**Kick-off: tracked sand-sifting robot**

Coastal survey teams still count small litter by hand sieve. They want a radio-controlled tracked robot that digs up the top of a sandy beach, sifts it, keeps the litter and leaves the sand behind. We build two a year, each for one customer who will want changes. It is a middle-priced product: cost matters, but less than a season's work without breakdowns.

**Sifting**
- Top 20 mm of sand, in a strip at least 150 mm wide, at 0.2 m/s.
- Keep litter of 5 to 20 mm; let sand up to 3 mm fall back.
- Turn loose stones over 40 mm out of that strip.
- Hold one litre of litter, and empty without tools.
- Lift 5 kg at the front edge.

**Driving**
- Travel at 0.35 m/s, with rigid parts between the tracks 20 mm clear of level ground.
- Climb a 15° slope, and stay parked on it without power.
- Run four hours on a charge, at an average of 510 W from a 12.8 V supply.

**Knocks**
- A buried stone stops the digging edge with 460 N.
- The front rides onto a stone, with 300 N upward.

**Size**
- At most 1,500 mm long, 850 wide and 850 high, for beach gates and a small van.
- At most 80 kg, so that four people can lift it.

**Surroundings**
- Salt air and wet sand, with a rinse after each day.
- People walk up to it. It must be possible to stop it from either side, with a stop button for the standard 22 mm panel hole (IEC 60947-5-1).
- Where a hand can reach the intake's moving parts, hard gaps follow the 25 mm finger rule of ISO 13854.

**Our shop**
We are machine builders. Two robots a year will not pay for moulds or press dies, and one fitter assembles each robot with hand tools.

# The design

**What the beach asks for**

I begin with the forces. At the 80 kg limit, a 15° slope pulls back with 80 × 9.81 × sin 15° = 203 N. The digging edge must stand 460 N, so I size the tracks to push about that much at rated torque. Each sprocket has 26 teeth at 12.7 mm, a pitch radius of 52.5 mm, so 12 N m a side gives 2 × 12 / 0.0525 = 457 N. At 80 rpm the belts run at 0.44 m/s.

The belts are 160 mm wide on a 775 mm wheelbase, which puts 785 N on 0.25 m², about 3 kPa. I choose bought plastic mat chain, because its length is set by the row and it needs no mould. It slides on polyethylene strips, which are cheap to renew when sand wears them.

Four hours at 510 W is 2,040 Wh. A 12.8 V, 160 Ah lithium iron phosphate battery would hold 2,048 Wh, but only while it is new. I take 200 Ah, which is 2,560 Wh and about 25 kg. In a case of 445 × 250 × 178 mm that is 129 Wh a litre, which such batteries reach. Lead-acid of that energy would weigh about 75 kg and leave nothing for the machine.

**Lifting and sifting in one run**

The litter has to rise from the sand to a bin. A flat shaking sieve would need an elevator before or after it. An inclined slotted drum with an auger inside lifts and sifts at once, so I take that.

At 47° a drum of 602 mm lifts by 440 mm and covers 411 mm of floor. At 30° the same lift needs 880 mm of drum and 762 mm of floor, almost the whole wheelbase. The steep drum leaves room behind for the electrics, and the battery lies parallel above it.

The slots are 4 mm wide, between the 3 mm sand and the 5 mm litter. Cutting 20 mm deep and 201 mm wide at 0.2 m/s brings in 0.80 l/s. The auger has 104 mm pitch and turns at 70 rpm. Full, it would move about 3.5 l/s, so it runs about a quarter full. A rigid flight close to the drum would jam on a pebble. My printed flights stop at a radius of 70 mm and carry strip brushes out to 97.5 mm; one longer row sweeps the slots.

**Getting sand onto a 47° slope**

Sand will not climb 47° by being pushed; it heaps up in front. A rotor therefore throws it up the share. Its 400 rpm motor drives through 20 and 32 teeth, which gives 250 rpm. Steel paddles would trap stones and hands, so four bars carry rubber fingers that pass the share by 2 mm. Between bars and share 37 mm stay open.

The share is 3 mm stainless steel with a ground lip. It slides 70 mm along the slope, from 27 mm above the ground to 24 mm below it. A fixed share would plough in every turn. Two forks on a rock shaft move it, turned by a self-locking actuator.

A stone's 460 N has 314 N along the slope. That is 28 N m at the rock shaft and about 460 N in the actuator, which holds 1,000 N. Both tracks at their peak of 25 N m could push with 950 N, so a 3 mm pin holds the lever. It shears at 6.3 kN × 7.5 mm = 47 N m, roughly 770 N at the lip.

**Stones in front**

A straight blade would collect stones and driftwood. I use a V of two slotted wings. At work its lower edge stands about 27 mm over the sand at the nose and 11 mm at the ends, and still 24 mm at the edges of the sifted strip. Behind that edge, flanges and screw heads come down to about 20 mm there, so litter of 20 mm only just passes under. Loose stones over 40 mm meet the wings.

A rake fixed to its actuator would pass every blow into the gears. Mine rests on a rubber buffer on the lever and can float up by 30°, so an upward 300 N lifts it instead of bending it. A 460 N push at the lower edge, 111 mm below the pivot, is 51 N m. At the shortest lever arm of 35 mm that is about 1,500 N, and the actuator holds 3,000 N. If one wing takes the blow, the solid 20 mm square bar carries the torque across at 51,000 / (0.208 × 20³) = 31 MPa, before its holes. Lifting 5 kg at the nose takes about 9 N m.

**Frame and processes for two a year**

A welded tube frame would be lighter, but every customer's change would mean cutting it. Slot profiles of 20 × 20 and 20 × 40 need only a saw, a drill jig and taps, and the fitter can move things along the slots. Plates are laser-cut and bent, with bend radii I keep alike for each thickness. Bearing seats and highly loaded joints are milled. Chute, guides, flights and belt guards are sintered from nylon powder, which allows their shapes without tooling. Sheet steel in the sand is 304.

Each track motor hangs on its axle by a hollow output, so no coupling has to be aligned. A torque arm on rubber washers holds it, with 25 / 0.11 = 230 N at its screw.

**Power, stopping and leads**

All motor limits together draw 97 A through a 100 A fuse. With the control board's 2.6 A that is 99.6 A, so the limits' scatter has to be worked out. Three dual drivers have a 40 A fuse each. The stop button on the far side and the isolator on the near side both cut the drives and set the spring brakes: 0.5 N m × 45 = 22 N m a track, or about 420 N each. Leads follow the rails and mast and enter the enclosure through glands. The board's sockets all differ, so a lead cannot be swapped there.

**Building and servicing it**

Base frame and deck come first, then posts, far plate, rotor and its belts. The rake's actuator, near plate and rake follow. The drum goes in with auger and share already fitted. Enclosure, mast, axles and track belts come next, and the battery last. The bin lifts over a kerb and slides out sideways.

**Check against the brief**

- Depth 24 mm against 20: met. Strip 184 mm across the fingers against 150: met.
- Sifting at 0.2 m/s: to be tested. A steep auger slips, and wet sand may block the slots.
- Litter and sand sizes: the 4 mm slots part 5 mm litter from dry 3 mm sand, so met there for round pieces. Flat ones under 4 mm thick can slip through on edge; round holes have to be tried. Litter of 20 mm is to be tested, with only about 20 mm under the rake's flanges and screw heads.
- Stones: missed for half-buried ones, to be tested for the rest. The rake meets a loose 40 mm stone above its middle and may press it down; half-buried ones stand only 20 mm out of the sand, so they can pass under and reach the share. Each wing needs a smooth runner along it, just under the sand and about 25 mm clear of the flanges, so that 20 mm litter passes over it and 40 mm stones slide outward; whether they do, and its depth and drag, have to be tested.
- Bin 72 × 106 × 156 mm inside, 1.19 l against 1 l: met, though it will need emptying often.
- 5 kg lift: met, with 9 of the actuator's rated 52 N m; the rest would raise a 25 kg rake.
- Speed 0.44 m/s against 0.35: met. Clearance 23.5 mm under the motor mounts against 20: met; only the rubber fingers touch.
- Slope: parking is met, with 840 N of braking against 203 N. The climb is to be tested: if the belts rub on their strips with a coefficient of 0.25, that adds 0.25 × 785 × cos 15° = 190 N, so 393 N of the rated 457 N are used before the sand gives way. Digging uphill is to be tested too. I estimate the centre of gravity 220 mm behind the front axle and 285 mm up. Nose-down it moves 76 mm forward and stays between the axles.
- Four hours: met on paper, with 2,560 Wh against 2,040 Wh. Aged to 80%, the battery still holds 0.8 × 200 × 12.8 = 2,048 Wh, with nothing spare, so that is to be tested.
- 460 N: to be tested. Share actuator and pin hold. With the share down, the stone and the slanted forks load each front guide with about (336 × 306 + 148 × 186 + 314 × 16.5) / 92 / 2 = 740 N, about 18 MPa on printed nylon. I test those first.
- 300 N upward: met within the 30° float, where only the rake's weight resists. No stop is drawn at its upper end; one must be added and sized.
- Size: about 1,305 mm with the rake at its longest reach, 768 mm over the axle ends, 740 mm high, against 1,500, 850 and 850: met.
- Mass: I budgeted 62 kg, but the pieces add up to an estimated 76 kg without cables. That is under 80 kg, with 4 kg left for cables, guard, runners and the rake's upper stop; to be weighed.
- Salt: to be tested. Zinc-plated slot nuts would rust first, so mine are stainless steel, and the auger motor is sealed to IP65 like the others. The rotor, auger and shaker motors' plain steel output shafts must become stainless, and the switch housings need sealed glands.
- Stopping from both sides and the 22 mm hole (22.5 mm, within 22.3 to 22.7): met. Finger gap: 25.6 mm from bar end to share wall, met there. Missed beside the near rotor disc, which turns about 4 mm from the rake actuator's tube; that place needs a guard. A 2 mm sheet would have less than 1 mm on each side, where sand would jam it, so how disc or actuator can make room has to be worked out first.
- Cost: not costed; pieces and hours are to be priced before release.
- A season without breakdowns: not shown. Bristles, bushes and belt hinges need a wear test in wet sand.
- One fitter: not shown; lifting the 25 kg battery half a metre calls for a hoist.

The model below still lacks the guard at the rotor disc, the rake's runners and upper stop, the stainless motor shafts and the switch housings' sealed glands. I don't release it before all are in.

design.py (build123d, millimetres) builds the pieces and their assembly, and ends with product, the parts list, where each made piece names the folder of its shop programs. Part 1 of 5:

FILE: design.py
"""Tracked sand-sifting robot. x runs rearward from the front axle, y across, z up from the floor."""

import math
from collections import defaultdict
from contextlib import contextmanager
from functools import cache

from build123d import *
from build123d.topology import SkipClean


# ---- Slot profile 20, slot 6, for hammer nuts M5
P = 20
SLOT_HALF = [(3.1, 10), (3.1, 8.4), (5.4, 8.4), (5.4, 6.5), (2.9, 4)]  # across the slot, out from the core
VOID_QUARTER = [(8.2, 3.1), (5.8, 3.1), (2.9, 6)]  # between the two cores of a 20 x 40
LIP, CORE_D, PROFILE_R = 1.6, 4.2, 1.5
CAP_T, CAP_PEG, CAP_PEG_LAND, CAP_PEG_WAIST = 3, (CORE_D + 0.04, 7), 1, 3  # an end cap's pegs, diameter and length; the relieved one grips by two lands
CLEAR = {3: 3.4, 4: 4.5, 5: 5.5, 6: 6.6, 8: 9}
PITCH = {3: 0.5, 4: 0.7, 5: 0.8, 6: 1, 8: 1.25, 10: 1.5}
THIN, SHEET, PLATE = 2, 3, 4
OVERRUN = 3  # of a tap past a through hole
SINK_LEAD = 1  # a countersink runs on above the head, into its counterbore
PLAY = 0.3  # at a laser-cut or printed face that another piece passes
EDGE_BREAK = 0.3  # milled on the cut edges of large sheet pieces; small ones are tumbled and the drum is brushed. The solids keep their square edges

# ---- Tracks: modular belt of 12.7 mm pitch
ROW, SPROCKET_TEETH, RUN_ROWS = 12.7, 26, 61
WHEELBASE = RUN_ROWS * ROW
PITCH_R = SPROCKET_TEETH * ROW / (2 * math.pi)
AXLE_Z, TRACK_Y, BELT_W, BELT_T = 57.5, 295, 160, 8  # the far track mirrors the near one
BELT_LANE, BELT_OPENING = 16, (5, 7)
GUIDE_TAB, GUIDE_Y = (4, 8, 13), 57.5  # tabs between the wear strips and the sprockets' rims keep a belt on in a turn
SPROCKET_D, SPROCKET_T, POCKET_R, POCKET_FLARE = 107, 12, 3.2, 25
SPROCKET_HUB, SPROCKET_NOSE, SPROCKET_BOSS = (40, 14), (21, 1), (26, 4)  # diameter, length
SHAFT_D, SHAFT_FIT, PIN_D = 15, 0.02, 5
BEAM_SIDE, BEAM_Z, BEAM_X = 40, 30, (135, 716)
BEARING, BEARING_SEAT, JOURNAL_D = (15, 35, 11), 34.98, 15.01  # 6202-2RS C3 in an N7 seat, on a ground m5 journal
BRACKET_H, BRACKET_HEAD, BRACKET_BORE = 35, 50, 29
IDLER_TAIL, IDLER_SCREWS = 205, (150, 190)
DRIVE_TAIL, DRIVE_SCREWS = 118, (72, 106)
RECESS_H, RECESS_DEPTH, RECESS_R = 24, 16, 7  # the brackets are lightened from the face toward the belt's middle
IDLER_RECESSES, DRIVE_RECESSES = ((26, 86), (102, 143), (157, 183)), ((26, 65), (79, 99))
JACK_X, JACK_L, JACK_CHEEK, JACK_TOP = 94, 36, 3.5, 66
SPROCKET_SEAT = BEAM_SIDE + P / 2
SPROCKET_PIN = SPROCKET_NOSE[1] + SPROCKET_HUB[1] / 2
AXLE_COLLAR = (19, SPROCKET_SEAT - BEARING[2])  # diameter, half length
AXLE_OUT, IDLER_IN, DRIVE_IN = 89, 82, 121  # shaft ends from the belt's middle
SLEEVE_D, SLEEVE_END, SLEEVE_SCREWS_Y = 26, 211, 203  # each gear motor hangs on its axle by a hollow output, so there is nothing to align
KEY_SIDE, KEY_DEPTH, KEY_L = 5, 3, 32  # DIN 6885; its flank bears 61 MPa at 25 N m
STRIP_T, STRIP_SCREWS = 12, (175, 425, 676)  # wear strips under the beams
RETURN_H, RETURN_X = 25, (250, 690)  # strip under the upper run

# ---- Base frame
CROSS_X, CROSS_Z = (300, 470, 640), 60  # the middle one ends at the inner beams
RAIL_Y, RAIL_Z, RAIL_X = 186, 100, (-55, 765)
RAIL_TOP, DECK_Z, FACE_Y = RAIL_Z + P, CROSS_Z + P, RAIL_Y + P / 2
RAIL_SLOTS = (RAIL_Z - P / 2, RAIL_Z + P / 2)
DECK_X, DECK_HALF, DECK_SCREW_Y = (240, 668), 173, 150
DECK_WINDOWS = ((148, 226), (202, 134))  # a cross under the enclosure
TIE_X = (101, 266, 450)
LASH_X, LASH_TOP = 623, 160
MOUNT_X, MOUNT_SCREW_X, MOUNT_LIP = 650, 665, 20  # the motor's mount is a torque arm: one screw holds its lip on the rail, between two rubber washers
PAD, PAD_SQUEEZE, PAD_SLEEVE, PAD_WASHER, MOUNT_GAP = (18, 5), 1, (8, 12), 1.6, 4
MOUNT_LIP_Z = RAIL_TOP + PAD_WASHER + PAD[1] - PAD_SQUEEZE
TRACK_MOTOR_D, TRACK_MOTOR_PCD, TRACK_MOTOR_BOSS = 60, 48, 34
TRACK_MOTOR_L = (58, 78, 28)  # gearbox, motor, cap over brake and encoder
MOTOR_FACE_Y = RAIL_Y - P / 2 - MOUNT_GAP - PLATE

# ---- Battery rack: s runs up the slope, n square to it
SLOPE = 47
COS, SIN = math.cos(math.radians(SLOPE)), math.sin(math.radians(SLOPE))
TRAY_N, TRAY_S, TRAY_H, TRAY_STOP = 190, (214, 666), 33, 300
POST_X = (70, 224)
RACK_BAR_N = TRAY_N - P / 2
RACK_BAR_S = [(x + RACK_BAR_N * SIN) / COS for x in POST_X]
BATTERY, BATTERY_LEDGE = (445, 250, 178), (6, 10)
TRAY_WINDOWS, TRAY_WINDOW_W = ((235, 278), (314, 504), (540, 646)), 216  # under the battery
TERMINAL_AT, TERMINAL_WELL = (32, 62), 14
CLAMP_Y, CLAMP_W, TRAY_SCREW_Y = 137, 22, 166  # hold-down bars behind the tray's rim
FOOT_W, FOOT_Z, FOOT_SCREWS_Z = 52, (82, 208), (145, 190)
PANEL, PANEL_Z, PANEL_SCREW_Z, PANEL_SPARE_Z = (184, 100), 279, 34, 19
PANEL_X = sum(POST_X) / 2
ISOLATOR, ISOLATOR_SCREWS, POLE_X, LAMP_X = 48, 36, 14, 47
HOUSING, HOUSING_WALL, HOUSING_SCREWS = (130, 92, 54), 3, (118, 80)
PORT_D, PORTS = 12.7, (-42, -POLE_X, POLE_X, 42)  # snap bushings for the leads; the isolator's housing has the charging fuse in its last one

# ---- Front: side plates, rotor and its drive
PLATE_X = (-252, POST_X[0] + P / 2)
PLATE_SCREWS, EAR_BOLTS = [[(x, z) for z in RAIL_SLOTS] for x in (-35, 62)]  # the rear pair passes through the rail, and holds the drum's end too
PLATE_HOLES = [(-170, 225), (-99, 229)]
PLATE_POST_Z = (140, 205)
ROTOR, ROTOR_R, ROTOR_Y = (-152, 93), 68, 137
BARS, BAR_R = 4, (34, 60)  # the rotor's bars carry rubber fingers, which flick sand and litter up the share
BAR_END_R, BAR_STEP = (24, 50), (80, 96)  # beside the flaps the bars step in, and stay 25 or more from the share's walls
FLAP_W, FLAP_T, FLAP_R, FINGERS, FINGER_GAP = 184, 6, (36, 95), 9, 6
FLAP_BOLTS, KEEPER_W = [(x, sum(BAR_R) / 2) for x in (-70, 0, 70)], 20
HUB_D, HUB_L, HUB_SPIGOT = 28, 24, 22
ROTOR_SHAFT_Y = (-221, 251)
UNIT_BOLTS, UNIT, UNIT_FLANGE, UNIT_HOLE = 63.5, (81, 59), 4, 49  # pressed-steel oval flange unit SBPFL202, and the hole that takes its cup
BAR_X, BAR_Z = -145, 205
JACKSHAFT_Y, JACKSHAFT_COLLAR, JACKSHAFT_TILT = (18, 251), (25, 89, 177), 50
TOOTH_PITCH, SMALL_TEETH, LARGE_TEETH, BELT_TEETH = 5, 20, 32, (56, 95)  # HTD 5M, 15 wide
PULLEY_HUB, PULLEY_L, PULLEY_Y = 10, 30, (87, 251)
FLAT_R, FLAT_L = 6.5, 8  # under a pulley's set screw
TAKE_UP = 2.5  # each way: the jackshaft's units slide in slots to tighten the rotor's belt, then the motor to tighten its own
GUARD_R, GUARD_WALL, GUARD_SPREAD, GUARD_EAR = {SMALL_TEETH: 23, LARGE_TEETH: 31}, 2, 40, (18, 8)  # the belts' guards
GUARD_NOTCH = (22, 40)  # over the rotor's flange unit: how far it runs up the straight walls, and the degrees of rim left to each side underneath
JACK_RISE, ROTOR_MOTOR_Z, ROTOR_MOTOR_Y = 149, 270, (-58, 42)
ROTOR_MOTOR_BASE, ROTOR_MOTOR_PCD, MOTOR_SHAFT_D = 44, 56, 12
CHEEK_FOOT_X, CHEEK_FOOT_Y, CHEEK_SCREW_Y = (-167, -96), -64, (-46, 20)
HOOD_X, HOOD_HALF, HOOD_SCREW_Y = (BAR_X - P, -30), 136, 110

NOSE_X, WING_ANGLE, WING_Z, WING_H, WING_FLANGE, WING_T = -441, 25, 67, 114, 31, 3
WING_FACE, WING_L, WING_POSTS, WING_POST_W = (42, 368), 396, (26, 382), 17.5
TINE_PITCH, TINE_GAP, TINE_L, TINE_GAPS = 12.5, 6, 86, 25
WING_HOLES, NOSE_BOLT = (120, 185, 240), 62
RAKE_BAR_X, STAY_Y, BAR_BOLT_DROP = -300, 253, 4  # a stay under each end of the bar, behind the wing's face
RAKE_BAR_Z, RAKE_BAR_HALF = WING_Z + WING_H / 2 - WING_T - P / 2, STAY_Y + P / 2
PIVOT, PIVOT_T, PIVOT_SCREWS = (-266, 121), 10, [(-238, 86), (-238, 115)]  # the rake bar stays 25 or more from the plates' edges
PIVOT_DOWELS, DOWEL_D = [(-224, 78), (-238, 138)], 6  # spring dowels, flush with the plate, take the pivot's load off the screws
ARM_T, ARM_EYE, LEVER_T = 11, 14, 16
BUSH, BUSH_FLANGE, ARM_BUSH_L, LEVER_BUSH_L = (12, 14), (20, 1), 12, 9
LEVER_Y = FACE_Y - PIVOT_T - BUSH_FLANGE[1] - 0.1  # outer faces, behind the bushes' flanges
ARM_Y = LEVER_Y - LEVER_T - 2 * BUSH_FLANGE[1]
LEVER_R, LEVER_ANGLE, RAKE_RANGE, RAKE_AT_WORK = 45, -38, (-10, 60), 6  # the lift lies behind the near plate
RAKE_BUFFER, RAKE_BUFFER_PLATE, LEVER_TOE, RAKE_FLOAT = (25, 20), 2, 18, 30  # the bar lies on a buffer on the lever's toe: the rake floats up over a stone, and rubber takes a blow
ANCHOR, ANCHOR_T, ANCHOR_SCREWS, ANCHOR_POST_Z = (-5, 197), 25, (28, 50), 178  # screwed through rail and post
RAM_CLOSED, RAM_STROKE, RAM_ROD, RAM_TANG = 220, 75, 20, (15, 24)  # the tang's width, and its length behind the pin
SOCKET = (8, 10)  # H7; it carries a ram screw's shoulder, so that the thread takes no bending
HEAD_POCKET = (13.5, LEVER_T - SOCKET[1])  # sinks the ram screw's head in the lever
LEVER_PIN = (PIVOT[0] + LEVER_R * math.cos(math.radians(LEVER_ANGLE)), PIVOT[1] + LEVER_R * math.sin(math.radians(LEVER_ANGLE)))

# ---- Sieve drum and auger
AUGER_N, DRUM_R, DRUM_T, DRUM_S = 47, 100, 1.5, (90, 692)
SIEVE_PITCH, SIEVE_GAP, SIEVE_ROWS = 9, 4, 66
SIEVE_ARCS = [(-138, -34), (-26, 26), (34, 66), (70, 102), (106, 138)]  # degrees from the drum's underside; two more bridges on the far side, where the load rides
WINDOW_ROWS, WINDOW_N, DRAIN_ARC = 11, 26, SIEVE_ARCS[1]  # intake, cut from the top of the drum's lower end; the slots under it drain the sump
WINDOW_L = WINDOW_ROWS * SIEVE_PITCH + SIEVE_GAP
SADDLE_HALF, SADDLE_SCREW_Y = 55, 38
END_S, EAR_N, EAR_S = DRUM_S[0] - SHEET, (5, 38), 132  # the drum's end reaches out to both rails
FLIGHTS, FLIGHT_PITCH, FLIGHT_R, FLIGHT_T, FLIGHT_S = 6, 104, 70, 6, 98  # the flights inside the drum
BRUSH_R, BRUSH_GRIP = 97.5, 12  # bristles edge the flights: they carry the load, and bend round a pebble or a finger
WIPER_T, BRUSH_BOLTS = 0.5, (60, 300)  # one row of longer bristles reaches through the slots; two bolts hold each brush, at these angles
FOOT_UNIT_BOLTS, FOOT_UNIT, FOOT_UNIT_FLANGE, FOOT_UNIT_GAP = 53, (67, 42), 6.5, 15  # KFL002 on spacers: what passes the seal falls away ahead of it
AUGER_SHAFT_S, AUGER_PIN_S, OUTPUT_D = (51, 800), 771, 28

# ---- Intake, between rotor and drum: the share is drawn raised for travel, 27 over the ground; let down, it cuts 24 deep
APRON_S, APRON_N, SAND_GAP = (-20, END_S), AUGER_N + WINDOW_N, 1.5  # the share clears apron and cheeks by more than a grain
SHARE_S, SHARE_N, SHARE_Y, SHARE_STROKE = (-35, 66), APRON_N + SAND_GAP, DRUM_R + SHEET + SAND_GAP, 70
SHARE_WALL_N, SHARE_TONGUE, SHARE_BEVEL, SHARE_LAND = 99, 12, 35, 0.5
TAIL_N, TAIL_H, TAIL_TAB = 94, 25, (8, 6)  # its walls run on as tails, in guides high over the sand; a tab between the guides stops it both ways
GUIDE, GUIDE_PLAY, GUIDE_SCREWS, FRONT_GUIDE_S = (14, 50, 9), 0.5, 38, 109
GUIDE_S = (FRONT_GUIDE_S, FRONT_GUIDE_S + GUIDE[0] + SHARE_STROKE + TAIL_TAB[0])
TAIL_END = GUIDE_S[1] + GUIDE[0] / 2 + SHARE_STROKE + 2
INTAKE_END, INTAKE_N = GUIDE_S[1] + GUIDE[0] / 2 + 2, (43, 132)
COVER_N, COVER_T, COVER_SCREW_S, COVER_SCREW_N = (120, 152), 3, (125, 185), 126
COVER_FRONT, COVER_BACK_N = (44, 109), 90

# ---- The share's lift: an actuator on the far rail turns a rock shaft, whose two forks move the tails alike
ROCK, ROCK_BUSH, ROCK_SEAT = (50, 20), (30, 6), (22, 9)  # s and n; diameter and length of a bush's flange, and of its spigot
CRANK_T, CRANK_HUB, FORK_R, FORK_W, SHARE_PIN = 12, 28, (68, 90), 24, (8, 18)
CRANK_Y = DRUM_R + SHEET + ROCK_BUSH[1] + PLAY
CRANK_SWING = math.degrees(math.atan2(SHARE_STROKE / 2, TAIL_N - ROCK[1]))  # to each side
SHARE_LEVER_R, SHARE_LEVER_ANGLE = 80, -34  # from the forks
SHEAR_PIN_D = 3
SHARE_ANCHOR, SHARE_ANCHOR_SCREWS = (260, RAIL_SLOTS[1]), (282, 320)  # screwed through the rail
SHARE_RAM_Y = RAIL_Y - P / 2 - ANCHOR_T - RAM_TANG[0] / 2 - 0.1
SHARE_LEVER_Y = SHARE_RAM_Y - RAM_TANG[0] / 2 - 0.1 - SOCKET[1]

# ---- Mast
MAST_X, MAST_Y, ARM_S, ARM_END_N = CROSS_X[2], 70, 770, 35
MAST_Z = DECK_Z + SHEET
KNEE_Z = (ARM_S - MAST_X * COS) / SIN
KNEE_N = KNEE_Z * COS - MAST_X * SIN
GUSSET_L, GUSSET_SCREWS = 55, (20, 44)
MAST_FOOT, MAST_FOOT_SCREWS = (52, 89, 44), ((35, 72), (18, 35))  # width, height, toe; up the post, out on the deck
HEAD_R, HEAD_TAIL, HEAD_SCREWS_N, WIPER_PCD = 85, 70, (22, -10), 50.8
HEAD_S = ARM_S + P / 2
CHUTE_POST_Z, CHUTE_TIP, CHUTE_SLOPE, CHUTE_END = 403, (410, 472), 12, 692
CHUTE_NEAR, CHUTE_FAR, CHUTE_BEND = 115, 140, 495  # the auger sheds its litter on the far side, where the chute is wider and its wall high
CHUTE_THROAT, CHUTE_SPOUT = (615, 56), (758, 50)  # x and half width: between the mast's posts, and over the bin
CHUTE_H, CHUTE_T, CHUTE_GAP = 20, 3, 4
CHUTE_WALL_TOP, CHUTE_RIM, SPOUT_X, SPOUT_Z = (535, 528), ((580, 478), (712, 442)), 655, 404  # it is open above all the way, and its outlet is wider than what the rotor lets in
BUFFER, BUFFER_PLATE, BUFFER_SPREAD, FORK_SCREWS_Z = (10, 20), 1.5, (72, 100), (381, 361)  # the chute swings on four soft buffers, at half of the shaker's frequency or less
SHAKER_X, CAGE, CAGE_Z, CAGE_SCREWS, SHELF_Z = 565, (50, 80, 120), 305, (40, 70), 36
SHAKER_MOTOR, SHAKER_SCREWS, ECCENTRIC = (36, 57), 25, (18, 10, 2)  # diameter, thickness, throw
BIN, BIN_X, BIN_WALL = (76, 110, 158), 726, 2
CRADLE_Z, CRADLE_Y, CRADLE_H, CRADLE_T, CRADLE_SCREW_Z, KERB = 233, (-175, 60), 48, 4, 58, 5  # kerbs keep the bin under the chute
CRADLE_END_R, POST_TIE_Z = 12, 320

# ---- Enclosure
CASE, CASE_X, CASE_SEAM, CASE_WALL = (222, 250, 190), 447, 113, 4
CASE_SCREWS, CASE_FEET = (198, 226), (174, 160)
GASKET_T, LID_COLLAR = 2, (8, 1.5)  # the lid seats on four collars, which leave the gasket squeezed by a quarter
GLAND_Z, GLAND_PITCH = 100, 26
FRONT_GLANDS = {"plus": 16, "minus": 16, "power lamp": 12, "charge": 16, "drive lamp": 12, "rotor": 16, "stop": 12, "share": 16}  # from the near side; lead: thread
REAR_GLANDS = {"near track": 16, "near encoder": 12, "rake": 12, "rake angle": 12, "shaker": 12, "auger": 16, "far encoder": 12, "far track": 16}
CHASSIS, CHASSIS_T, CHASSIS_Z, CHASSIS_SCREWS = (200, 230), 5, 12, (140, 212)
CHASSIS_WINDOW = (72, 60)  # under the board
DRIVERS_AT, DRIVER, DRIVER_SCREWS = [(52, -68), (52, 0), (52, 68)], (80, 60), [(-35, -25), (35, 25)]
CONTACTOR_AT, CONTACTOR_SCREWS = (-64, -66), [(0, -27), (0, 27)]
FUSES_AT, FUSES_SCREWS, FUSE_XS = (-50, -8), [(-36, 0), (36, 0)], (-12, -4, 4, 12)
STUDS = {"live": (-25, -8), "switched": (25, -8), "minus": (25, 8)}
BOARD, BOARD_AT, BOARD_HOLES, STANDOFF_H = (96, 76, 1.6), (-46, 56), (88, 68), 10
RECEIVER_AT = (-14, -66)
PLUGS = {"supply": (-34, -31), "coil": (-22, -31), "stop": (-8, -31), "power lamp": (5, -31), "drive lamp": (15, -31), "receiver": (28, -31), "near driver": (41, -21), "middle driver": (41, -2),
         "far driver": (41, 19), "near encoder": (-12, 31), "far encoder": (10, 31), "rake angle": (29, 31), "shaker": (-11, 20), "charger": (8, 20), "share position": (26, 20)}  # on the control board
CHARGE_AT, CHARGE_TILT, CHARGE_SCREWS, CHARGE_T = (6, 183), -65, 24, 12

FROM_BASE = (Align.CENTER, Align.CENTER, Align.MIN)
X, Y, Z = Vector(1, 0, 0), Vector(0, 1, 0), Vector(0, 0, 1)
UPHILL, NORMAL = Vector(COS, 0, SIN), Vector(-SIN, 0, COS)


def span(pair):
    return pair[1] - pair[0]


def middle(pair):
    return (pair[0] + pair[1]) / 2


def polar(r, degrees, centre=(0, 0)):
    return centre[0] + r * math.cos(math.radians(degrees)), centre[1] + r * math.sin(math.radians(degrees))


def up_slope(x, z):
    """The s and n of a point."""
    return x * COS + z * SIN, z * COS - x * SIN


def on_slope(s, n):
    """The x and z of a point."""
    return s * COS - n * SIN, s * SIN + n * COS


def heading(a, b):
    return math.degrees(math.atan2(b[1] - a[1], b[0] - a[0]))


def corners(size):
    return [(i * size[0] / 2, j * size[1] / 2) for i in (-1, 1) for j in (-1, 1)]


def pulley_r(teeth):
    return teeth * TOOTH_PITCH / (2 * math.pi)


def belt_centres(teeth, first, second):
    """Centre distance at which an endless toothed belt is taut."""
    free = (teeth - (first + second) / 2) * TOOTH_PITCH
    return (free + math.sqrt(free ** 2 - 8 * (pulley_r(first) - pulley_r(second)) ** 2)) / 4


CENTRES = belt_centres(BELT_TEETH[0], LARGE_TEETH, SMALL_TEETH), belt_centres(BELT_TEETH[1], LARGE_TEETH, LARGE_TEETH)
JACKSHAFT = ROTOR[0] - math.sqrt(CENTRES[1] ** 2 - JACK_RISE ** 2), ROTOR[1] + JACK_RISE
ROTOR_MOTOR = JACKSHAFT[0] + math.sqrt(CENTRES[0] ** 2 - (ROTOR_MOTOR_Z - JACKSHAFT[1]) ** 2), ROTOR_MOTOR_Z
JACKSHAFT_BOLTS = [polar(k * UNIT_BOLTS / 2, JACKSHAFT_TILT, JACKSHAFT) for k in (-1, 1)]
ROTOR_BOLTS = [polar(k * UNIT_BOLTS / 2, 0, ROTOR) for k in (-1, 1)]
MOTOR_BELT_WAY, JACKSHAFT_WAY = heading(JACKSHAFT, ROTOR_MOTOR), JACKSHAFT_TILT + 90  # of the slots
ROTOR_MOTOR_TAPS = [polar(ROTOR_MOTOR_PCD / 2, 45 + 90 * k) for k in range(4)]
ROTOR_MOTOR_BOLTS = [(ROTOR_MOTOR[0] + x, ROTOR_MOTOR[1] + z) for x, z in ROTOR_MOTOR_TAPS]
BAR_ENDS = [(BAR_X + k * P / 2, BAR_Z) for k in (-1, 1)]
GUARD_BOLTS = [[polar(GUARD_SPREAD, heading(JACKSHAFT, wheel) + k * 90, at) for k in (-1, 1)] for wheel, at in ((ROTOR_MOTOR, JACKSHAFT), (ROTOR, [middle(pair) for pair in zip(JACKSHAFT, ROTOR)]))]
TRACK_MOTOR_BOLTS = [polar(TRACK_MOTOR_PCD / 2, 45 + 90 * k) for k in range(4)]
WIPER_BOLTS = [polar(WIPER_PCD / 2, 60 + 120 * k) for k in range(3)]
CHARGE_BOLTS = [polar(k * CHARGE_SCREWS / 2, CHARGE_TILT, CHARGE_AT) for k in (-1, 1)]
ROCK_AT, CRANK_WAY = on_slope(*ROCK), SLOPE + 90 - CRANK_SWING
SHARE_PIN_S, SHARE_EYE = ROCK[0] + SHARE_STROKE / 2, polar(SHARE_LEVER_R, CRANK_WAY + SHARE_LEVER_ANGLE, ROCK_AT)


# ======== Features that many pieces share

def rounded(*points):
    """A polygon; a third number rounds that corner."""
    with BuildSketch() as plan:
        Polygon(*[p[:2] for p in points], align=None)
        for x, y, r in (p for p in points if len(p) > 2):
            fillet(plan.vertices().sort_by_distance((x, y, 0))[0], r)
    return plan.sketch


def clearance(thread, *points):
    """Clearance holes in the open sketch."""
    with Locations(*points):
        Circle(CLEAR[thread] / 2, mode=Mode.SUBTRACT)


def take_up(width, way, *points):
    """Slots in the open sketch, in which a belt is tightened."""
    with Locations(*points):
        SlotCenterToCenter(2 * TAKE_UP, width, rotation=way, mode=Mode.SUBTRACT)


def oval(bolts, size):
    """The outline of a flange unit."""
    with BuildSketch() as plan:
        with Locations((-bolts / 2, 0), (bolts / 2, 0)):
            Circle((size[0] - bolts) / 2)
        Circle(size[1] / 2)
        make_hull()
    return plan.sketch


def hole(at, along, d, depth, **more):
    return {"at": list(at), "along": list(along), "d": d, "depth": depth, **more}


def tapped(at, along, thread, depth, into_bore=False):
    return hole(at, along, round(thread - PITCH[thread], 1), depth + 3 * PITCH[thread] * (not into_bore), tap=thread, tap_depth=depth)


def reamed(at, along, d, through):
    return hole(at, along, round(d - 0.2, 1), through + OVERRUN, ream=d)


def drill(holes):
    """Drilled, tapped and countersunk holes in the open part."""
    for h in holes:
        with Locations(Plane(h["at"], z_dir=h["along"])):
            Cylinder(h.get("ream", h["d"]) / 2, h["depth"], align=FROM_BASE, mode=Mode.SUBTRACT)
            if "tap" in h:
                Cylinder(h["tap"] / 2, h["tap_depth"], align=FROM_BASE, mode=Mode.SUBTRACT)
            if "countersink" in h:
                with Locations((0, 0, -SINK_LEAD)):
                    Cone(h["countersink"] / 2 + SINK_LEAD, 0, h["countersink"] / 2 + SINK_LEAD, align=FROM_BASE, mode=Mode.SUBTRACT)


def rod(d, z0, z1, *points, mode=Mode.ADD):
    """Upright cylinders in the open part."""
    with Locations(*[(x, y, z0) for x, y in points or [(0, 0)]]):
        Cylinder(d / 2, z1 - z0, align=FROM_BASE, mode=mode)


def block(xs, ys, zs, mode=Mode.ADD):
    with Locations((middle(xs), middle(ys), middle(zs))):
        Box(abs(span(xs)), abs(span(ys)), abs(span(zs)), mode=mode)


def flat(plan, thickness, holes=()):
    with BuildPart() as plate:
        extrude(plan, thickness, dir=Z)
        drill(holes)
    return plate.part


def turned(outline, holes=()):
    """Revolved about z from (radius, z) points."""
    with BuildPart() as piece:
        with BuildSketch(Plane.XZ):
            add(rounded(*outline))
        revolve(axis=Axis.Z)
        drill(holes)
    return piece.part


def bend_radius(t):
    return t + (t >= SHEET)


def bend_room(t):
    return bend_radius(t) + t


def folded(floor, leaves, t):
    """A sheet with leaves bent up square. A leaf (a, b, sketch) stands on the floor's edge from a to b; its sketch starts where the bend ends."""
    inside, outside = bend_radius(t), bend_room(t)
    with BuildPart() as sheet:
        extrude(floor, t, dir=Z)
        for a, b, leaf in leaves:
            edge = Vector(b) - Vector(a)
            out, centre = edge.normalized().cross(Z), Vector(*a, outside)
            with BuildSketch(Plane(centre, x_dir=out, z_dir=edge)):
                Circle(outside)
                Circle(inside, mode=Mode.SUBTRACT)
                Rectangle(2 * outside, 2 * outside, align=Align.MIN, mode=Mode.INTERSECT)
            extrude(amount=edge.length)
            with BuildSketch(Plane(centre + out * inside, x_dir=edge, z_dir=out)):
                add(leaf)
            extrude(amount=t)
    return sheet.part


def plain_leaf(a, b, height, r=3):
    length = math.dist(a, b)
    return a, b, rounded((0, 0), (length, 0), (length, height, r), (0, height, r))


# ======== Slot profiles, along x; a 20 x 40 stands upright

@cache
def profile_section(cells):
    cores = [(0, (k - (cells - 1) / 2) * P) for k in range(cells)]
    with BuildSketch() as section:
        RectangleRounded(P, cells * P, PROFILE_R)
        for core in cores:
            for angle in (0, 90, 180, 270):
                if cells == 1 or angle != (0 if core[1] < 0 else 180):
                    with Locations(Location(core, angle)):
                        Polygon(*SLOT_HALF[::-1], *[(-a, b) for a, b in SLOT_HALF], align=None, mode=Mode.SUBTRACT)
        with Locations(*cores):
            Circle(CORE_D / 2, mode=Mode.SUBTRACT)
        if cells == 2:
            upper = VOID_QUARTER + [(-a, b) for a, b in VOID_QUARTER[::-1]]
            Polygon(*upper, *[(-a, -b) for a, b in upper], align=None, mode=Mode.SUBTRACT)
    return section.sketch


def stick(cells, ends, mitres=(0, 0), holes=()):
    return {"cells": cells, "ends": ends, "mitres": mitres, "holes": holes}


def down_holes(*xs):
    return [hole((x, 0, P), -Z, CLEAR[5], 2 * P) for x in xs]


def core_threads(half, *zs):
    return [tapped((k * half, 0, z), -k * X, 5, 18) for k in (-1, 1) for z in zs]


def side_holes(*points):
    return [hole((x, P / 2, z), -Y, CLEAR[5], P) for x, z in points]


def rack_post(x, *holes):
    top = (TRAY_N + x * SIN) / COS - RAIL_TOP
    return stick(1, (0, top), (0, SLOPE), [FOOT_THREAD, hole((top - P / 2 / COS, 0, P / 2), -Z, CLEAR[5], P), *holes])


BEAM_YS = (TRACK_Y - BEAM_SIDE, TRACK_Y + BEAM_SIDE)
MAST_YS = (-MAST_Y, 0, MAST_Y)
FOOT_THREAD = tapped((0, 0, 0), X, 5, 18)  # each post is drawn down by a screw in its core
RAKE_POST_L = WING_H - 2 * WING_T
STAY_L = RAKE_POST_L - P
STICKS = {
    "Track beam": stick(1, BEAM_X, holes=[tapped((BEAM_X[0], 0, 0), X, 5, 24)]),
    "Front member": stick(2, (-BEAM_YS[1] - P / 2, BEAM_YS[1] + P / 2), holes=down_holes(*[k * y for y in BEAM_YS for k in (-1, 1)])),
    "Rear member": stick(2, (-BEAM_YS[1] - P / 2, BEAM_YS[1] + P / 2), holes=down_holes(*[k * y for y in BEAM_YS for k in (-1, 1)], *MAST_YS)),
    "Middle member": stick(2, (-BEAM_YS[0] - P / 2, BEAM_YS[0] + P / 2), holes=down_holes(-BEAM_YS[0], BEAM_YS[0])),
    "Base rail": stick(2, RAIL_X, holes=down_holes(*ANCHOR_SCREWS, *POST_X, *CROSS_X) + side_holes(*[(x, z - RAIL_Z) for x, z in EAR_BOLTS + [(x, SHARE_ANCHOR[1]) for x in SHARE_ANCHOR_SCREWS]])),
    "Short post": rack_post(POST_X[0], *side_holes((ANCHOR_POST_Z - RAIL_TOP, 0))),
    "Tall post": rack_post(POST_X[1]),
    "Rack bar": stick(1, (P / 2 - RAIL_Y, RAIL_Y - P / 2), holes=core_threads(RAIL_Y - P / 2, 0)),
    "Motor bar": stick(2, (-FACE_Y, FACE_Y), holes=core_threads(FACE_Y, -P / 2, P / 2)),
    "Mast post": stick(1, (0, KNEE_Z - MAST_Z), (0, SLOPE / 2), [FOOT_THREAD]),
    "Mast arm": stick(1, (0, ARM_END_N - KNEE_N), (-SLOPE / 2, 0)),
    "Chute post": stick(1, (0, CHUTE_POST_Z - MAST_Z), holes=[FOOT_THREAD]),
    "Rake stay": stick(1, (-STAY_L / 2, STAY_L / 2), holes=core_threads(STAY_L / 2, 0)),
    "Rake post": stick(1, (-RAKE_POST_L / 2, RAKE_POST_L / 2), holes=core_threads(RAKE_POST_L / 2, 0)),
}


def profile(cells, ends, mitres, holes):
    with BuildPart() as bar:
        with BuildSketch(Plane.YZ.offset(ends[0] - P)):
            add(profile_section(cells))
        extrude(amount=span(ends) + 2 * P)
        for x, mitre, keep in zip(ends, mitres, (Keep.TOP, Keep.BOTTOM)):
            split(bisect_by=Plane((x, 0, 0), z_dir=(*polar(1, -mitre), 0)), keep=keep)
        drill(holes)
    return bar.part


def make_track_beam():
    return profile(**STICKS["Track beam"])


def make_front_member():
    return profile(**STICKS["Front member"])


def make_rear_member():
    return profile(**STICKS["Rear member"])


def make_middle_member():
    return profile(**STICKS["Middle member"])


def make_base_rail():
    return profile(**STICKS["Base rail"])


def make_short_post():
    return profile(**STICKS["Short post"])


def make_tall_post():
    return profile(**STICKS["Tall post"])


def make_rack_bar():
    return profile(**STICKS["Rack bar"])


def make_motor_bar():
    return profile(**STICKS["Motor bar"])


def make_mast_post():
    return profile(**STICKS["Mast post"])


def make_mast_arm():
    return profile(**STICKS["Mast arm"])


def make_chute_post():
    return profile(**STICKS["Chute post"])


def make_rake_stay():
    return profile(**STICKS["Rake stay"])


def make_rake_post():
    return profile(**STICKS["Rake post"])


# ======== Tracks

STRIP_SINK, RETURN_SINK, STRIP_LEAD = 5, 10, 45  # so much may wear away over the screw heads; the ends lead the belt in


def sunk_holes(xs, height, sink):
    """A counterbore, and the countersink in its floor."""
    return [h for x in xs for h in (hole((x, height / 2, 0), -Y, 13.5, sink - SINK_LEAD), hole((x, height / 2 - sink, 0), -Y, CLEAR[5], height - sink, countersink=11.3))]


WEAR_HOLES, RETURN_HOLES = sunk_holes(STRIP_SCREWS, STRIP_T, STRIP_SINK), sunk_holes(CROSS_X[::2], RETURN_H, RETURN_SINK)
WEAR_X = (BEAM_X[0] + STRIP_T / 2, BEAM_X[1] - STRIP_T / 2)


def strip(ends, height, holes):
    """A polyethylene slide along x; the belt runs on its +y face."""
    lead = height / 2 * math.tan(math.radians(STRIP_LEAD))
    with BuildPart() as slide:
        with BuildSketch():
            Polygon((ends[0] - lead, -height / 2), (ends[1] + lead, -height / 2), (ends[1] - lead, height / 2), (ends[0] + lead, height / 2), align=None)
        extrude(amount=P / 2, both=True)
        drill(holes)
    return slide.part


def make_wear_strip():
    return strip(WEAR_X, STRIP_T, WEAR_HOLES)


def make_return_strip():
    return strip(RETURN_X, RETURN_H, RETURN_HOLES)


def bracket_outline(tail):
    with BuildSketch() as plan:
        Circle(BRACKET_HEAD / 2)
        add(rounded((0, -BRACKET_H / 2), (tail, -BRACKET_H / 2, 3), (tail, BRACKET_H / 2, 3), (0, BRACKET_H / 2)))
        fillet([v for v in plan.vertices() if 0 < v.X < BRACKET_HEAD / 2 and abs(v.Y) > 1], 10)
    return plan.sketch


def bracket_holes(screws):
    return [hole((x, BRACKET_H / 2, P / 2), -Y, CLEAR[5], BRACKET_H) for x in screws]


def axle_bracket(tail, screws, recesses, idler):
    """Alike above and below, so that one piece serves both hands."""
    with BuildPart() as bracket:
        extrude(bracket_outline(tail), P, dir=Z)
        rod(BRACKET_BORE, 0, P, mode=Mode.SUBTRACT)
        rod(BEARING_SEAT, P - BEARING[2], P, mode=Mode.SUBTRACT)
        chamfer([e for e in bracket.edges().group_by(Axis.Z)[-1] if e.is_closed and abs(e.radius - BEARING[1] / 2) < 0.1], 0.5)
        with BuildSketch():
            for recess in recesses:
                with Locations((middle(recess), 0)):
                    RectangleRounded(span(recess), RECESS_H, RECESS_R)
        extrude(amount=RECESS_DEPTH, mode=Mode.SUBTRACT)
        if idler:
            rod(CLEAR[5], 0, P, (JACK_X, 0), mode=Mode.SUBTRACT)
        drill(bracket_holes(screws))
    return bracket.part


def make_idler_bracket():
    return axle_bracket(IDLER_TAIL, IDLER_SCREWS, IDLER_RECESSES, True)


def make_drive_bracket():
    return axle_bracket(DRIVE_TAIL, DRIVE_SCREWS, DRIVE_RECESSES, False)


def make_jack_block():
    """A saddle under the idler bracket, which the jacking screw pushes."""
    half = P / 2 + PLAY
    with BuildPart() as saddle:
        block((-JACK_L / 2, JACK_L / 2), (-half - JACK_CHEEK, half + JACK_CHEEK), (BEAM_Z - 7 - AXLE_Z, JACK_TOP - AXLE_Z))
        chamfer(saddle.edges().filter_by(Axis.Y).group_by(Axis.Z)[-1], 6)
        block((-JACK_L, JACK_L), (-half, half), (-BRACKET_H / 2, BRACKET_H), Mode.SUBTRACT)
        drill([hole((0, -P, 0), Y, CLEAR[5], 2 * P)])
    return saddle.part


SPROCKET_RIM = SPROCKET_NOSE[1] + SPROCKET_HUB[1]
SPROCKET_L = SPROCKET_RIM + SPROCKET_T + SPROCKET_BOSS[1]
SPROCKET_HOLES = [hole((0, SPROCKET_HUB[0] / 2, SPROCKET_PIN), -Y, PIN_D, SPROCKET_HUB[0]),
                  hole((0, SPROCKET_BOSS[0] / 2 + 3.5, SPROCKET_RIM + SPROCKET_T), -Z, 6, 8)]  # the blind hole in its face lies in line with the pin


def sprocket_outline():
    """A pocket for each hinge of the belt, one of them straight up."""
    touch = polar(POCKET_R, 90 + POCKET_FLARE)
    mouth = polar(8, POCKET_FLARE, touch)
    with BuildSketch() as pocket:
        Circle(POCKET_R)
        Polygon((touch[0], -touch[1]), (mouth[0], -mouth[1]), mouth, touch, align=None)
    with BuildSketch() as wheel:
        Circle(SPROCKET_D / 2)
        with PolarLocations(PITCH_R, SPROCKET_TEETH, 90):
            add(pocket.sketch, mode=Mode.SUBTRACT)
    return wheel.sketch


def make_sprocket():
    with BuildPart() as sprocket:
        with BuildSketch(Plane.XY.offset(SPROCKET_RIM)):
            add(sprocket_outline())
        extrude(amount=SPROCKET_T)
        rod(SPROCKET_NOSE[0], 0, SPROCKET_RIM)  # bears on the inner ring alone
        rod(SPROCKET_HUB[0], SPROCKET_NOSE[1], SPROCKET_RIM)
        rod(SPROCKET_BOSS[0], SPROCKET_RIM, SPROCKET_L)
        rod(SHAFT_D, 0, SPROCKET_L, mode=Mode.SUBTRACT)
        chamfer(sprocket.edges().group_by(Axis.Z)[0].sort_by(SortBy.RADIUS)[0], 0.5)
        drill(SPROCKET_HOLES)
    return sprocket.part


# ======== Shafts and hubs, along z

END_CHAMFER, CENTRE_HOLE = 0.8, 5  # lead-in, and the centre left by the lathe
RELIEF = (2, 0.3)  # width and depth of the groove at a shoulder


def cross_holes(d, *zs, pin=PIN_D):
    return [hole((0, d / 2, z), -Y, pin, d) for z in zs]


def shaft_outline(ends, collar=None):
    """An axle's collar has a journal on each side, as long as the collar's fourth size says."""
    r, c, centre = (SHAFT_D - SHAFT_FIT * bool(collar)) / 2, END_CHAMFER, CENTRE_HOLE / 2
    step = []
    if collar:
        (d, low, high, journal), wide, root = collar, RELIEF[0], r - RELIEF[1]
        side = [(d / 2, 0), (root, 0), (root, wide), *([(JOURNAL_D / 2, wide), (JOURNAL_D / 2, journal), (r, journal)] if journal else [(r, wide)])]
        step = [(radius, low - out) for radius, out in side[::-1]] + [(radius, high + out) for radius, out in side]
    return [(0, ends[0] + centre), (centre, ends[0]), (r - c, ends[0]), (r, ends[0] + c), *step, (r, ends[1] - c), (r - c, ends[1]), (centre, ends[1]), (0, ends[1] - centre)]


AXLE_PINS = (-SPROCKET_SEAT - SPROCKET_PIN, SPROCKET_SEAT + SPROCKET_PIN)
AXLE_STEP = (AXLE_COLLAR[0], -AXLE_COLLAR[1], AXLE_COLLAR[1], BEARING[2])
HUB_PIN = HUB_L - 9
ROTOR_PIN = ROTOR_Y + SHEET - HUB_PIN  # the far hub alone is pinned; the near one finds its own place on the shaft
FLIGHT_PINS = [FLIGHT_S + (k + 0.5) * FLIGHT_PITCH for k in range(FLIGHTS)]
KEYWAY_L = KEY_L + 1
CRANK_PIN_Y, SHEAR_PIN_Y = CRANK_Y + CRANK_T / 2, SHARE_LEVER_Y + SOCKET[1] / 2
FLATS = [y - FLAT_L / 2 - inset for y, inset in zip(PULLEY_Y, (1, 0))]  # the middle of each, along the shaft
SHAFTS = {
    "Idler shaft": ((-IDLER_IN, AXLE_OUT), AXLE_STEP, cross_holes(SHAFT_D, *AXLE_PINS), []),
    "Drive shaft": ((-DRIVE_IN, AXLE_OUT), AXLE_STEP, cross_holes(SHAFT_D, *AXLE_PINS), []),
    "Jackshaft": (JACKSHAFT_Y, (*JACKSHAFT_COLLAR, 0), [], FLATS),
    "Rotor shaft": (ROTOR_SHAFT_Y, None, cross_holes(SHAFT_D, ROTOR_PIN), FLATS[1:]),
    "Auger shaft": (AUGER_SHAFT_S, None, cross_holes(SHAFT_D, *FLIGHT_PINS, AUGER_PIN_S), []),
    "Rock shaft": ((-123, 137), None, cross_holes(SHAFT_D, -CRANK_PIN_Y, CRANK_PIN_Y) + cross_holes(SHAFT_D, SHEAR_PIN_Y, pin=SHEAR_PIN_D), []),
}


def shaft(ends, collar, holes, flats):
    with BuildPart() as spindle:
        add(turned(shaft_outline(ends, collar), holes))
        for z in flats:
            block((-SHAFT_D, SHAFT_D), (FLAT_R, SHAFT_D), (z - FLAT_L / 2, z + FLAT_L / 2), Mode.SUBTRACT)
    return spindle.part


def make_idler_shaft():
    return shaft(*SHAFTS["Idler shaft"])


def make_drive_shaft():
    with BuildPart() as spindle:
        add(shaft(*SHAFTS["Drive shaft"]))
        with BuildSketch(Plane.XZ.offset(KEY_DEPTH - SHAFT_D / 2)):  # the keyway runs out at the inner end
            with Locations((0, -DRIVE_IN)):
                SlotCenterToCenter(2 * KEYWAY_L, KEY_SIDE, rotation=90)
        extrude(amount=-KEY_DEPTH, mode=Mode.SUBTRACT)
    return spindle.part


def make_jackshaft():
    return shaft(*SHAFTS["Jackshaft"])


def make_rotor_shaft():
    return shaft(*SHAFTS["Rotor shaft"])


def make_auger_shaft():
    return shaft(*SHAFTS["Auger shaft"])


def make_rock_shaft():
    return shaft(*SHAFTS["Rock shaft"])


EDGE, ROCK_BORE = 0.5, SHAFT_D + 0.1
HUB_HOLES = cross_holes(HUB_D, HUB_PIN)


def make_rotor_hub():
    r, bore, spigot, c = HUB_D / 2, SHAFT_D / 2, HUB_SPIGOT / 2 - 0.1, EDGE
    return turned([(bore, c), (bore + c, 0), (spigot - c, 0), (spigot, c), (spigot, SHEET), (r, SHEET), (r, HUB_L - c), (r - c, HUB_L), (bore + c, HUB_L), (bore, HUB_L - c)], HUB_HOLES)


def make_rock_bush():
    """Runs dry, and is shut in between the cheek and a crank."""
    bore, seat, flange, c = ROCK_BORE / 2, ROCK_SEAT[0] / 2, ROCK_BUSH[0] / 2, EDGE
    return turned([(bore, c - ROCK_SEAT[1]), (bore + c, -ROCK_SEAT[1]), (seat - c, -ROCK_SEAT[1]), (seat, c - ROCK_SEAT[1]), (seat, 0), (flange, 0), (flange, ROCK_BUSH[1] - c), (flange - c, ROCK_BUSH[1]),
                   (bore + c, ROCK_BUSH[1]), (bore, ROCK_BUSH[1] - c)])


# ======== Flat plates; upright ones are drawn in x and z

CHARGE_HOLES = [tapped((*at, PLATE), -Z, 4, PLATE + OVERRUN) for at in CHARGE_BOLTS]
PLATE_DOWEL_HOLES = [reamed((*at, PLATE), -Z, DOWEL_D, PLATE) for at in PIVOT_DOWELS]


def jackshaft_slots():
    take_up(UNIT_HOLE, JACKSHAFT_WAY, JACKSHAFT)
    take_up(CLEAR[6], JACKSHAFT_WAY, *JACKSHAFT_BOLTS)


def side_plate_plan(far):
    front, rear = PLATE_X
    top = [(-60, 236, 120), (-95, 244, 60), (front, 232, 10)]
    if far:  # a lobe carries the jackshaft
        top = [(-60, 236, 120), (-140, 244, 30), (-168, 282, 14), (-230, 277, 40), (front, 232, 30)]
    with BuildSketch() as plan:
        add(rounded((front, 74, 6), (-196, 53, 100), (-125, 66, 60), (rear, 70, 5), (rear, 220, 3), (48, 220, 3), (48, 185, 5), (10, 198, 60), *top))
        clearance(5, *PLATE_SCREWS, *EAR_BOLTS, *PIVOT_SCREWS, *[(POST_X[0], z) for z in PLATE_POST_Z], *BAR_ENDS, *GUARD_BOLTS[1] * far)
        clearance(6, *ROTOR_BOLTS)
        with Locations(ROTOR):
            Circle(UNIT_HOLE / 2, mode=Mode.SUBTRACT)
        with Locations(Location((-240, 162), 105), Location((-116, 216), 90)):
            SlotOverall(20, 5, mode=Mode.SUBTRACT)
        if far:
            jackshaft_slots()
            with Locations(SHARE_EYE):  # passes the share ram's screw and its key
                Circle(7.5, mode=Mode.SUBTRACT)
        else:
            clearance(4, *PLATE_HOLES)
    return plan.sketch


def make_near_plate():
    return flat(side_plate_plan(False), PLATE, CHARGE_HOLES + PLATE_DOWEL_HOLES)


def make_far_plate():
    return flat(side_plate_plan(True), PLATE, PLATE_DOWEL_HOLES)


FOOT_SCREWS = [(0, z) for z in FOOT_SCREWS_Z] + [(k * 16, RAIL_SLOTS[0]) for k in (-1, 1)]


def make_foot_plate():
    with BuildSketch() as plan:
        with Locations((0, middle(FOOT_Z))):
            RectangleRounded(FOOT_W, span(FOOT_Z), 3)
        clearance(5, *FOOT_SCREWS)
    return flat(plan.sketch, SHEET)


def make_lashing_plate():
    with BuildSketch() as plan:
        with Locations((0, middle((FOOT_Z[0], LASH_TOP)))):
            RectangleRounded(24, LASH_TOP - FOOT_Z[0], 6)
        clearance(5, *[(0, z) for z in RAIL_SLOTS])
        with Locations((0, LASH_TOP - 12), (0, LASH_TOP - 28)):
            Circle(5, mode=Mode.SUBTRACT)
    return flat(plan.sketch, SHEET)


GUSSET_HOLES = [polar(d, angle) for d in GUSSET_SCREWS for angle in (-90, 90 + SLOPE)]


def make_mast_gusset():
    outer, inner, tip = P / 2 + 1, P / 2 + 3, polar(GUSSET_L, 90 + SLOPE)
    with BuildSketch() as plan:
        add(rounded((-inner, -GUSSET_L, 3), (outer, -GUSSET_L, 3), (outer, outer * math.tan(math.radians(SLOPE / 2)), 10), (*polar(outer, SLOPE, tip), 3), (*polar(-inner, SLOPE, tip), 3), (*polar(-2 * inner + 4, SLOPE / 2), 20)))
        clearance(5, *GUSSET_HOLES)
    return flat(plan.sketch, SHEET)


HEAD_SCREWS = [(AUGER_N - n, k * MAST_Y) for n in HEAD_SCREWS_N for k in (-1, 1)]


def make_head_plate():
    with BuildSketch() as plan:
        Circle(HEAD_R)
        add(rounded((0, -HEAD_R), (HEAD_TAIL, -HEAD_R, 5), (HEAD_TAIL, HEAD_R, 5), (0, HEAD_R)))
        Circle(HUB_D / 2 + 2, mode=Mode.SUBTRACT)
        clearance(5, *HEAD_SCREWS)
        clearance(6, *WIPER_BOLTS)
    return flat(plan.sketch, PLATE)


MAST_FEET = [(-MAST_Y - P / 2, -1), (P / 2, 1), (MAST_Y + P / 2, 1)]  # the post's face, and the way the toe points
DECK_SCREWS = [(x, k * DECK_SCREW_Y) for x in CROSS_X for k in (-1, 1)]


def make_deck():
    with BuildSketch() as plan:
        with Locations((middle(DECK_X), 0)):
            RectangleRounded(span(DECK_X), 2 * DECK_HALF - 6, 5)
        with Locations((CASE_X, 0)):
            for window in DECK_WINDOWS:
                RectangleRounded(*window, 10, mode=Mode.SUBTRACT)
        clearance(5, *DECK_SCREWS, *[(CASE_X + x, y) for x, y in corners(CASE_FEET)])
        clearance(5, *[(MAST_X, y + k * out) for y, k in MAST_FEET for out in MAST_FOOT_SCREWS[1]], *[(MAST_X, y) for y in MAST_YS])
    return flat(plan.sketch, SHEET)

HOOD_SCREWS = [(BAR_X + i * P / 2, k * HOOD_SCREW_Y) for i in (-1, 1) for k in (-1, 1)]


def make_hood():
    """Turns the thrown sand down into the drum's intake."""
    with BuildSketch() as plan:
        with Locations((middle(HOOD_X), 0)):
            RectangleRounded(span(HOOD_X), 2 * HOOD_HALF, 6)
        clearance(5, *HOOD_SCREWS)
    return flat(plan.sketch, THIN)


PANEL_SCREWS = corners((span(POST_X), 2 * PANEL_SCREW_Z))
ISOLATOR_HOLES = [(-ISOLATOR_SCREWS / 2, -ISOLATOR_SCREWS / 2), (ISOLATOR_SCREWS / 2, ISOLATOR_SCREWS / 2)]


def panel(switch):
    with BuildSketch() as plan:
        RectangleRounded(*PANEL, 3)
        clearance(5, *PANEL_SCREWS)
        clearance(3, *corners(HOUSING_SCREWS))
        if switch:
            clearance(4, *ISOLATOR_HOLES)
            clearance(5, *corners((span(POST_X), 2 * PANEL_SPARE_Z)))  # spare holes over the posts' slots
            with Locations((-LAMP_X, 0), (0, 0), (LAMP_X, 0)):
                Circle(5.2, mode=Mode.SUBTRACT)
        else:
            Circle(11.25, mode=Mode.SUBTRACT)  # 22 mm control device, IEC 60947-5-1
    return flat(plan.sketch, SHEET)


def make_switch_panel():
    return panel(True)


def make_stop_panel():
    return panel(False)  # on the far side


def shifted(centre, points):
    return [(centre[0] + x, centre[1] + y) for x, y in points]


GEAR_SCREWS = [p for at in DRIVERS_AT for p in shifted(at, DRIVER_SCREWS)] + shifted(CONTACTOR_AT, CONTACTOR_SCREWS) + shifted(FUSES_AT, FUSES_SCREWS)
STANDOFFS = shifted(BOARD_AT, corners(BOARD_HOLES))
CHASSIS_HOLES = [tapped((*p, CHASSIS_T), -Z, thread, CHASSIS_T + OVERRUN) for thread, points in ((4, GEAR_SCREWS), (3, STANDOFFS)) for p in points]


def chassis_plan():
    with BuildSketch() as plan:
        Rectangle(*CHASSIS)
        with Locations(*corners(CASE_SCREWS)):
            RectangleRounded(26, 26, 8, mode=Mode.SUBTRACT)
        with Locations(BOARD_AT):
            RectangleRounded(*CHASSIS_WINDOW, 8, mode=Mode.SUBTRACT)
        clearance(4, *corners(CHASSIS_SCREWS))
    return plan.sketch


def make_chassis_plate():
    return flat(chassis_plan(), CHASSIS_T, CHASSIS_HOLES)


def make_battery_clamp():
    with BuildSketch() as plan:
        RectangleRounded(span(RACK_BAR_S) + 60, CLAMP_W, 4)
        clearance(5, *[(k * span(RACK_BAR_S) / 2, 0) for k in (-1, 1)])
    return flat(plan.sketch, THIN)


COVER_SCREWS = corners(CAGE_SCREWS)[::3]


def make_shaker_cover():
    """Shuts the cage under the eccentric."""
    with BuildSketch() as plan:
        RectangleRounded(*CAGE[:2], 5)
        with Locations(*COVER_SCREWS):
            Circle(2, mode=Mode.SUBTRACT)
    return flat(plan.sketch, THIN)


def make_control_board():
    with BuildSketch() as plan:
        Rectangle(*BOARD[:2])
        with Locations(*corners(BOARD_HOLES)):
            Circle(1.6, mode=Mode.SUBTRACT)
    return flat(plan.sketch, BOARD[2])


# ======== Bent pieces

def tray_blank():
    bend = bend_room(SHEET)
    half, low, top, wall = FACE_Y - bend, TRAY_S[0] + bend, TRAY_S[1], TRAY_H - bend
    with BuildSketch() as floor:
        Polygon((low, -half), (top, -half), (top, half), (low, half), align=None)
        clearance(5, *[(s, k * y) for s in RACK_BAR_S for y in (CLAMP_Y, TRAY_SCREW_Y) for k in (-1, 1)])
        for window in TRAY_WINDOWS:
            with Locations((middle(window), 0)):
                RectangleRounded(span(window), TRAY_WINDOW_W, 15, mode=Mode.SUBTRACT)
    return floor.sketch, [plain_leaf((low, TRAY_STOP / 2), (low, -TRAY_STOP / 2), wall), plain_leaf((low, -half), (top, -half), wall), plain_leaf((top, half), (low, half), wall)], SHEET


def make_battery_tray():
    return folded(*tray_blank())


def mount_blank(hand):
    """Screwed to the motor, whose axis is the origin; its lip reaches over the rail."""
    front, top, r = hand * (MOUNT_X - WHEELBASE), MOUNT_LIP_Z - bend_radius(PLATE) - AXLE_Z, TRACK_MOTOR_D / 2 + 4
    lip_end = hand * (RAIL_X[1] - WHEELBASE)
    with BuildSketch() as floor:
        add(rounded((front, top), (front, RAIL_Z - AXLE_Z, 6), (-hand * r / 2, -r, 25), (hand * r, -r, 25), (hand * r, r, 20), (lip_end, top - 10), (lip_end, top)))
        Circle(TRACK_MOTOR_BOSS / 2 + PLAY, mode=Mode.SUBTRACT)
        clearance(5, *TRACK_MOTOR_BOLTS)
    return floor.sketch, [plain_leaf((max(front, lip_end), top), (min(front, lip_end), top), MOUNT_LIP)], PLATE


def mount_holes(hand):
    """Wider than the sleeve, so that the arm follows the motor."""
    return [hole((hand * (MOUNT_SCREW_X - WHEELBASE), MOUNT_LIP_Z + PLATE - AXLE_Z, RAIL_Y - MOTOR_FACE_Y), -Y, PAD_SLEEVE[0] + 1.5, PLATE + OVERRUN)]


def motor_mount(hand):
    with BuildPart() as mount:
        add(folded(*mount_blank(hand)))
        drill(mount_holes(hand))
    return mount.part


def make_near_motor_mount():
    return motor_mount(1)


def make_far_motor_mount():
    return motor_mount(-1)


def mast_foot_blank():
    (width, height, toe), (ups, outs), bend = MAST_FOOT, MAST_FOOT_SCREWS, bend_room(SHEET)
    with BuildSketch() as upright:
        add(rounded((-width / 2, bend), (width / 2, bend), (width / 2, height, 3), (-width / 2, height, 3)))
        clearance(5, *[(0, up) for up in ups])
    with BuildSketch() as leaf:
        add(plain_leaf((0, 0), (width, 0), toe - bend)[2])
        clearance(5, *[(width / 2, out - bend) for out in outs])
    return upright.sketch, [((-width / 2, bend), (width / 2, bend), leaf.sketch)], SHEET


def make_mast_foot():
    return folded(*mast_foot_blank())


CHEEK_SCREWS = [(x, y) for x, _ in BAR_ENDS for y in CHEEK_SCREW_Y]


def cheek_blank():
    """Stands with its foot on the motor bar, and carries the rotor's motor and the jackshaft's inner bearing. With that bearing off, a new belt passes through its hole."""
    (front, rear), bend = CHEEK_FOOT_X, bend_room(PLATE)
    low, high, root = BAR_Z + P / 2 + bend, ROTOR_MOTOR_Z + 32, ROTOR_MOTOR_Y[1] + PLATE - bend
    with BuildSketch() as upright:
        add(rounded((JACKSHAFT[0], low), (rear, low), (rear, high, 16), (front, high, 20), (JACKSHAFT[0], JACKSHAFT[1] + P)))
        with Locations(JACKSHAFT):
            SlotCenterToCenter(2 * TAKE_UP, UNIT[1], rotation=JACKSHAFT_WAY)
            SlotCenterToCenter(UNIT_BOLTS, 22, rotation=JACKSHAFT_TILT)
            SlotCenterToCenter(2 * GUARD_SPREAD, 16, rotation=heading(*GUARD_BOLTS[0]))
        jackshaft_slots()
        take_up(MOTOR_SHAFT_D + 6, MOTOR_BELT_WAY, ROTOR_MOTOR)
        take_up(CLEAR[5], MOTOR_BELT_WAY, *ROTOR_MOTOR_BOLTS)
        clearance(5, *GUARD_BOLTS[0])
    with BuildSketch() as foot:
        add(plain_leaf((front, low), (rear, low), root - CHEEK_FOOT_Y)[2])
        clearance(5, *[(x - front, root - y) for x, y in CHEEK_SCREWS])
    return upright.sketch, [((front, low), (rear, low), foot.sketch)], PLATE


def make_jackshaft_cheek():
    return folded(*cheek_blank())


def fork_blank():
    """Reaches from the chute's post round the shaker, whose axis is the origin, and carries the buffers."""
    bend, tines, half = bend_room(PLATE), [size / 2 + 9 for size in BUFFER_SPREAD], 30
    root, mouth = MAST_X - P / 2 - SHAKER_X - bend, [size / 2 + CHUTE_GAP - 1 for size in CAGE[:2]]
    side = [(root, half), (root - 5, half), (tines[0], tines[1], 8), (-tines[0], tines[1], 6), (-tines[0], mouth[1] - 2, 3), (-mouth[0], mouth[1] - 2), (4 - mouth[0], mouth[1]), (mouth[0], mouth[1], 6)]
    with BuildSketch() as fork:
        add(rounded(*side, *[(p[0], -p[1], *p[2:]) for p in side[::-1]]))
        clearance(4, *corners(BUFFER_SPREAD))
    with BuildSketch() as leaf:
        add(plain_leaf((root, -half), (root, half), CHUTE_POST_Z - bend - FORK_SCREWS_Z[1] + 9, 6)[2])
        clearance(5, *[(half, CHUTE_POST_Z - bend - z) for z in FORK_SCREWS_Z])
    return fork.sketch, [((root, -half), (root, half), leaf.sketch)], PLATE


def make_chute_fork():
    return folded(*fork_blank())


WING_SIN, WING_COS = math.sin(math.radians(WING_ANGLE)), math.cos(math.radians(WING_ANGLE))
WING_BAR_HOLE = ((RAKE_BAR_X - NOSE_X) * WING_SIN + STAY_Y * WING_COS, (RAKE_BAR_X - NOSE_X) * WING_COS - STAY_Y * WING_SIN)


def wing_blank():
    """A channel with a face of tines; x runs out from the nose. Alike above and below, it serves both sides."""
    (start, end), bend = WING_FACE, bend_room(WING_T)
    half = WING_H / 2 - bend
    with BuildSketch() as face:
        with Locations((middle(WING_FACE), 0)):
            Rectangle(span(WING_FACE), 2 * half)
            with GridLocations(TINE_PITCH, 0, TINE_GAPS, 1):
                SlotOverall(TINE_L, TINE_GAP, rotation=90, mode=Mode.SUBTRACT)
    mitre = [((w * WING_SIN + 0.5) / WING_COS, w) for w in (WING_FLANGE, bend)]
    outline = [(WING_L, bend), (WING_L, WING_FLANGE), *mitre]
    holes = [(u, WING_POST_W) for u in (*WING_POSTS, NOSE_BOLT, *WING_HOLES)] + [WING_BAR_HOLE]
    leaves = []
    for way, root in ((1, start), (-1, end)):
        with BuildSketch() as leaf:
            add(rounded(*[(way * (u - root), w - bend, 2) for u, w in outline]))
            clearance(5, *[(way * (u - root), w - bend) for u, w in holes])
        leaves.append(((root, -way * half), (start + end - root, -way * half), leaf.sketch))
    return face.sketch, leaves, WING_T


def make_rake_wing():
    return folded(*wing_blank())


def on_wing(side, u, w):
    """From the nose: u along a wing, w behind its face."""
    return u * WING_SIN + w * WING_COS, side * (u * WING_COS - w * WING_SIN)
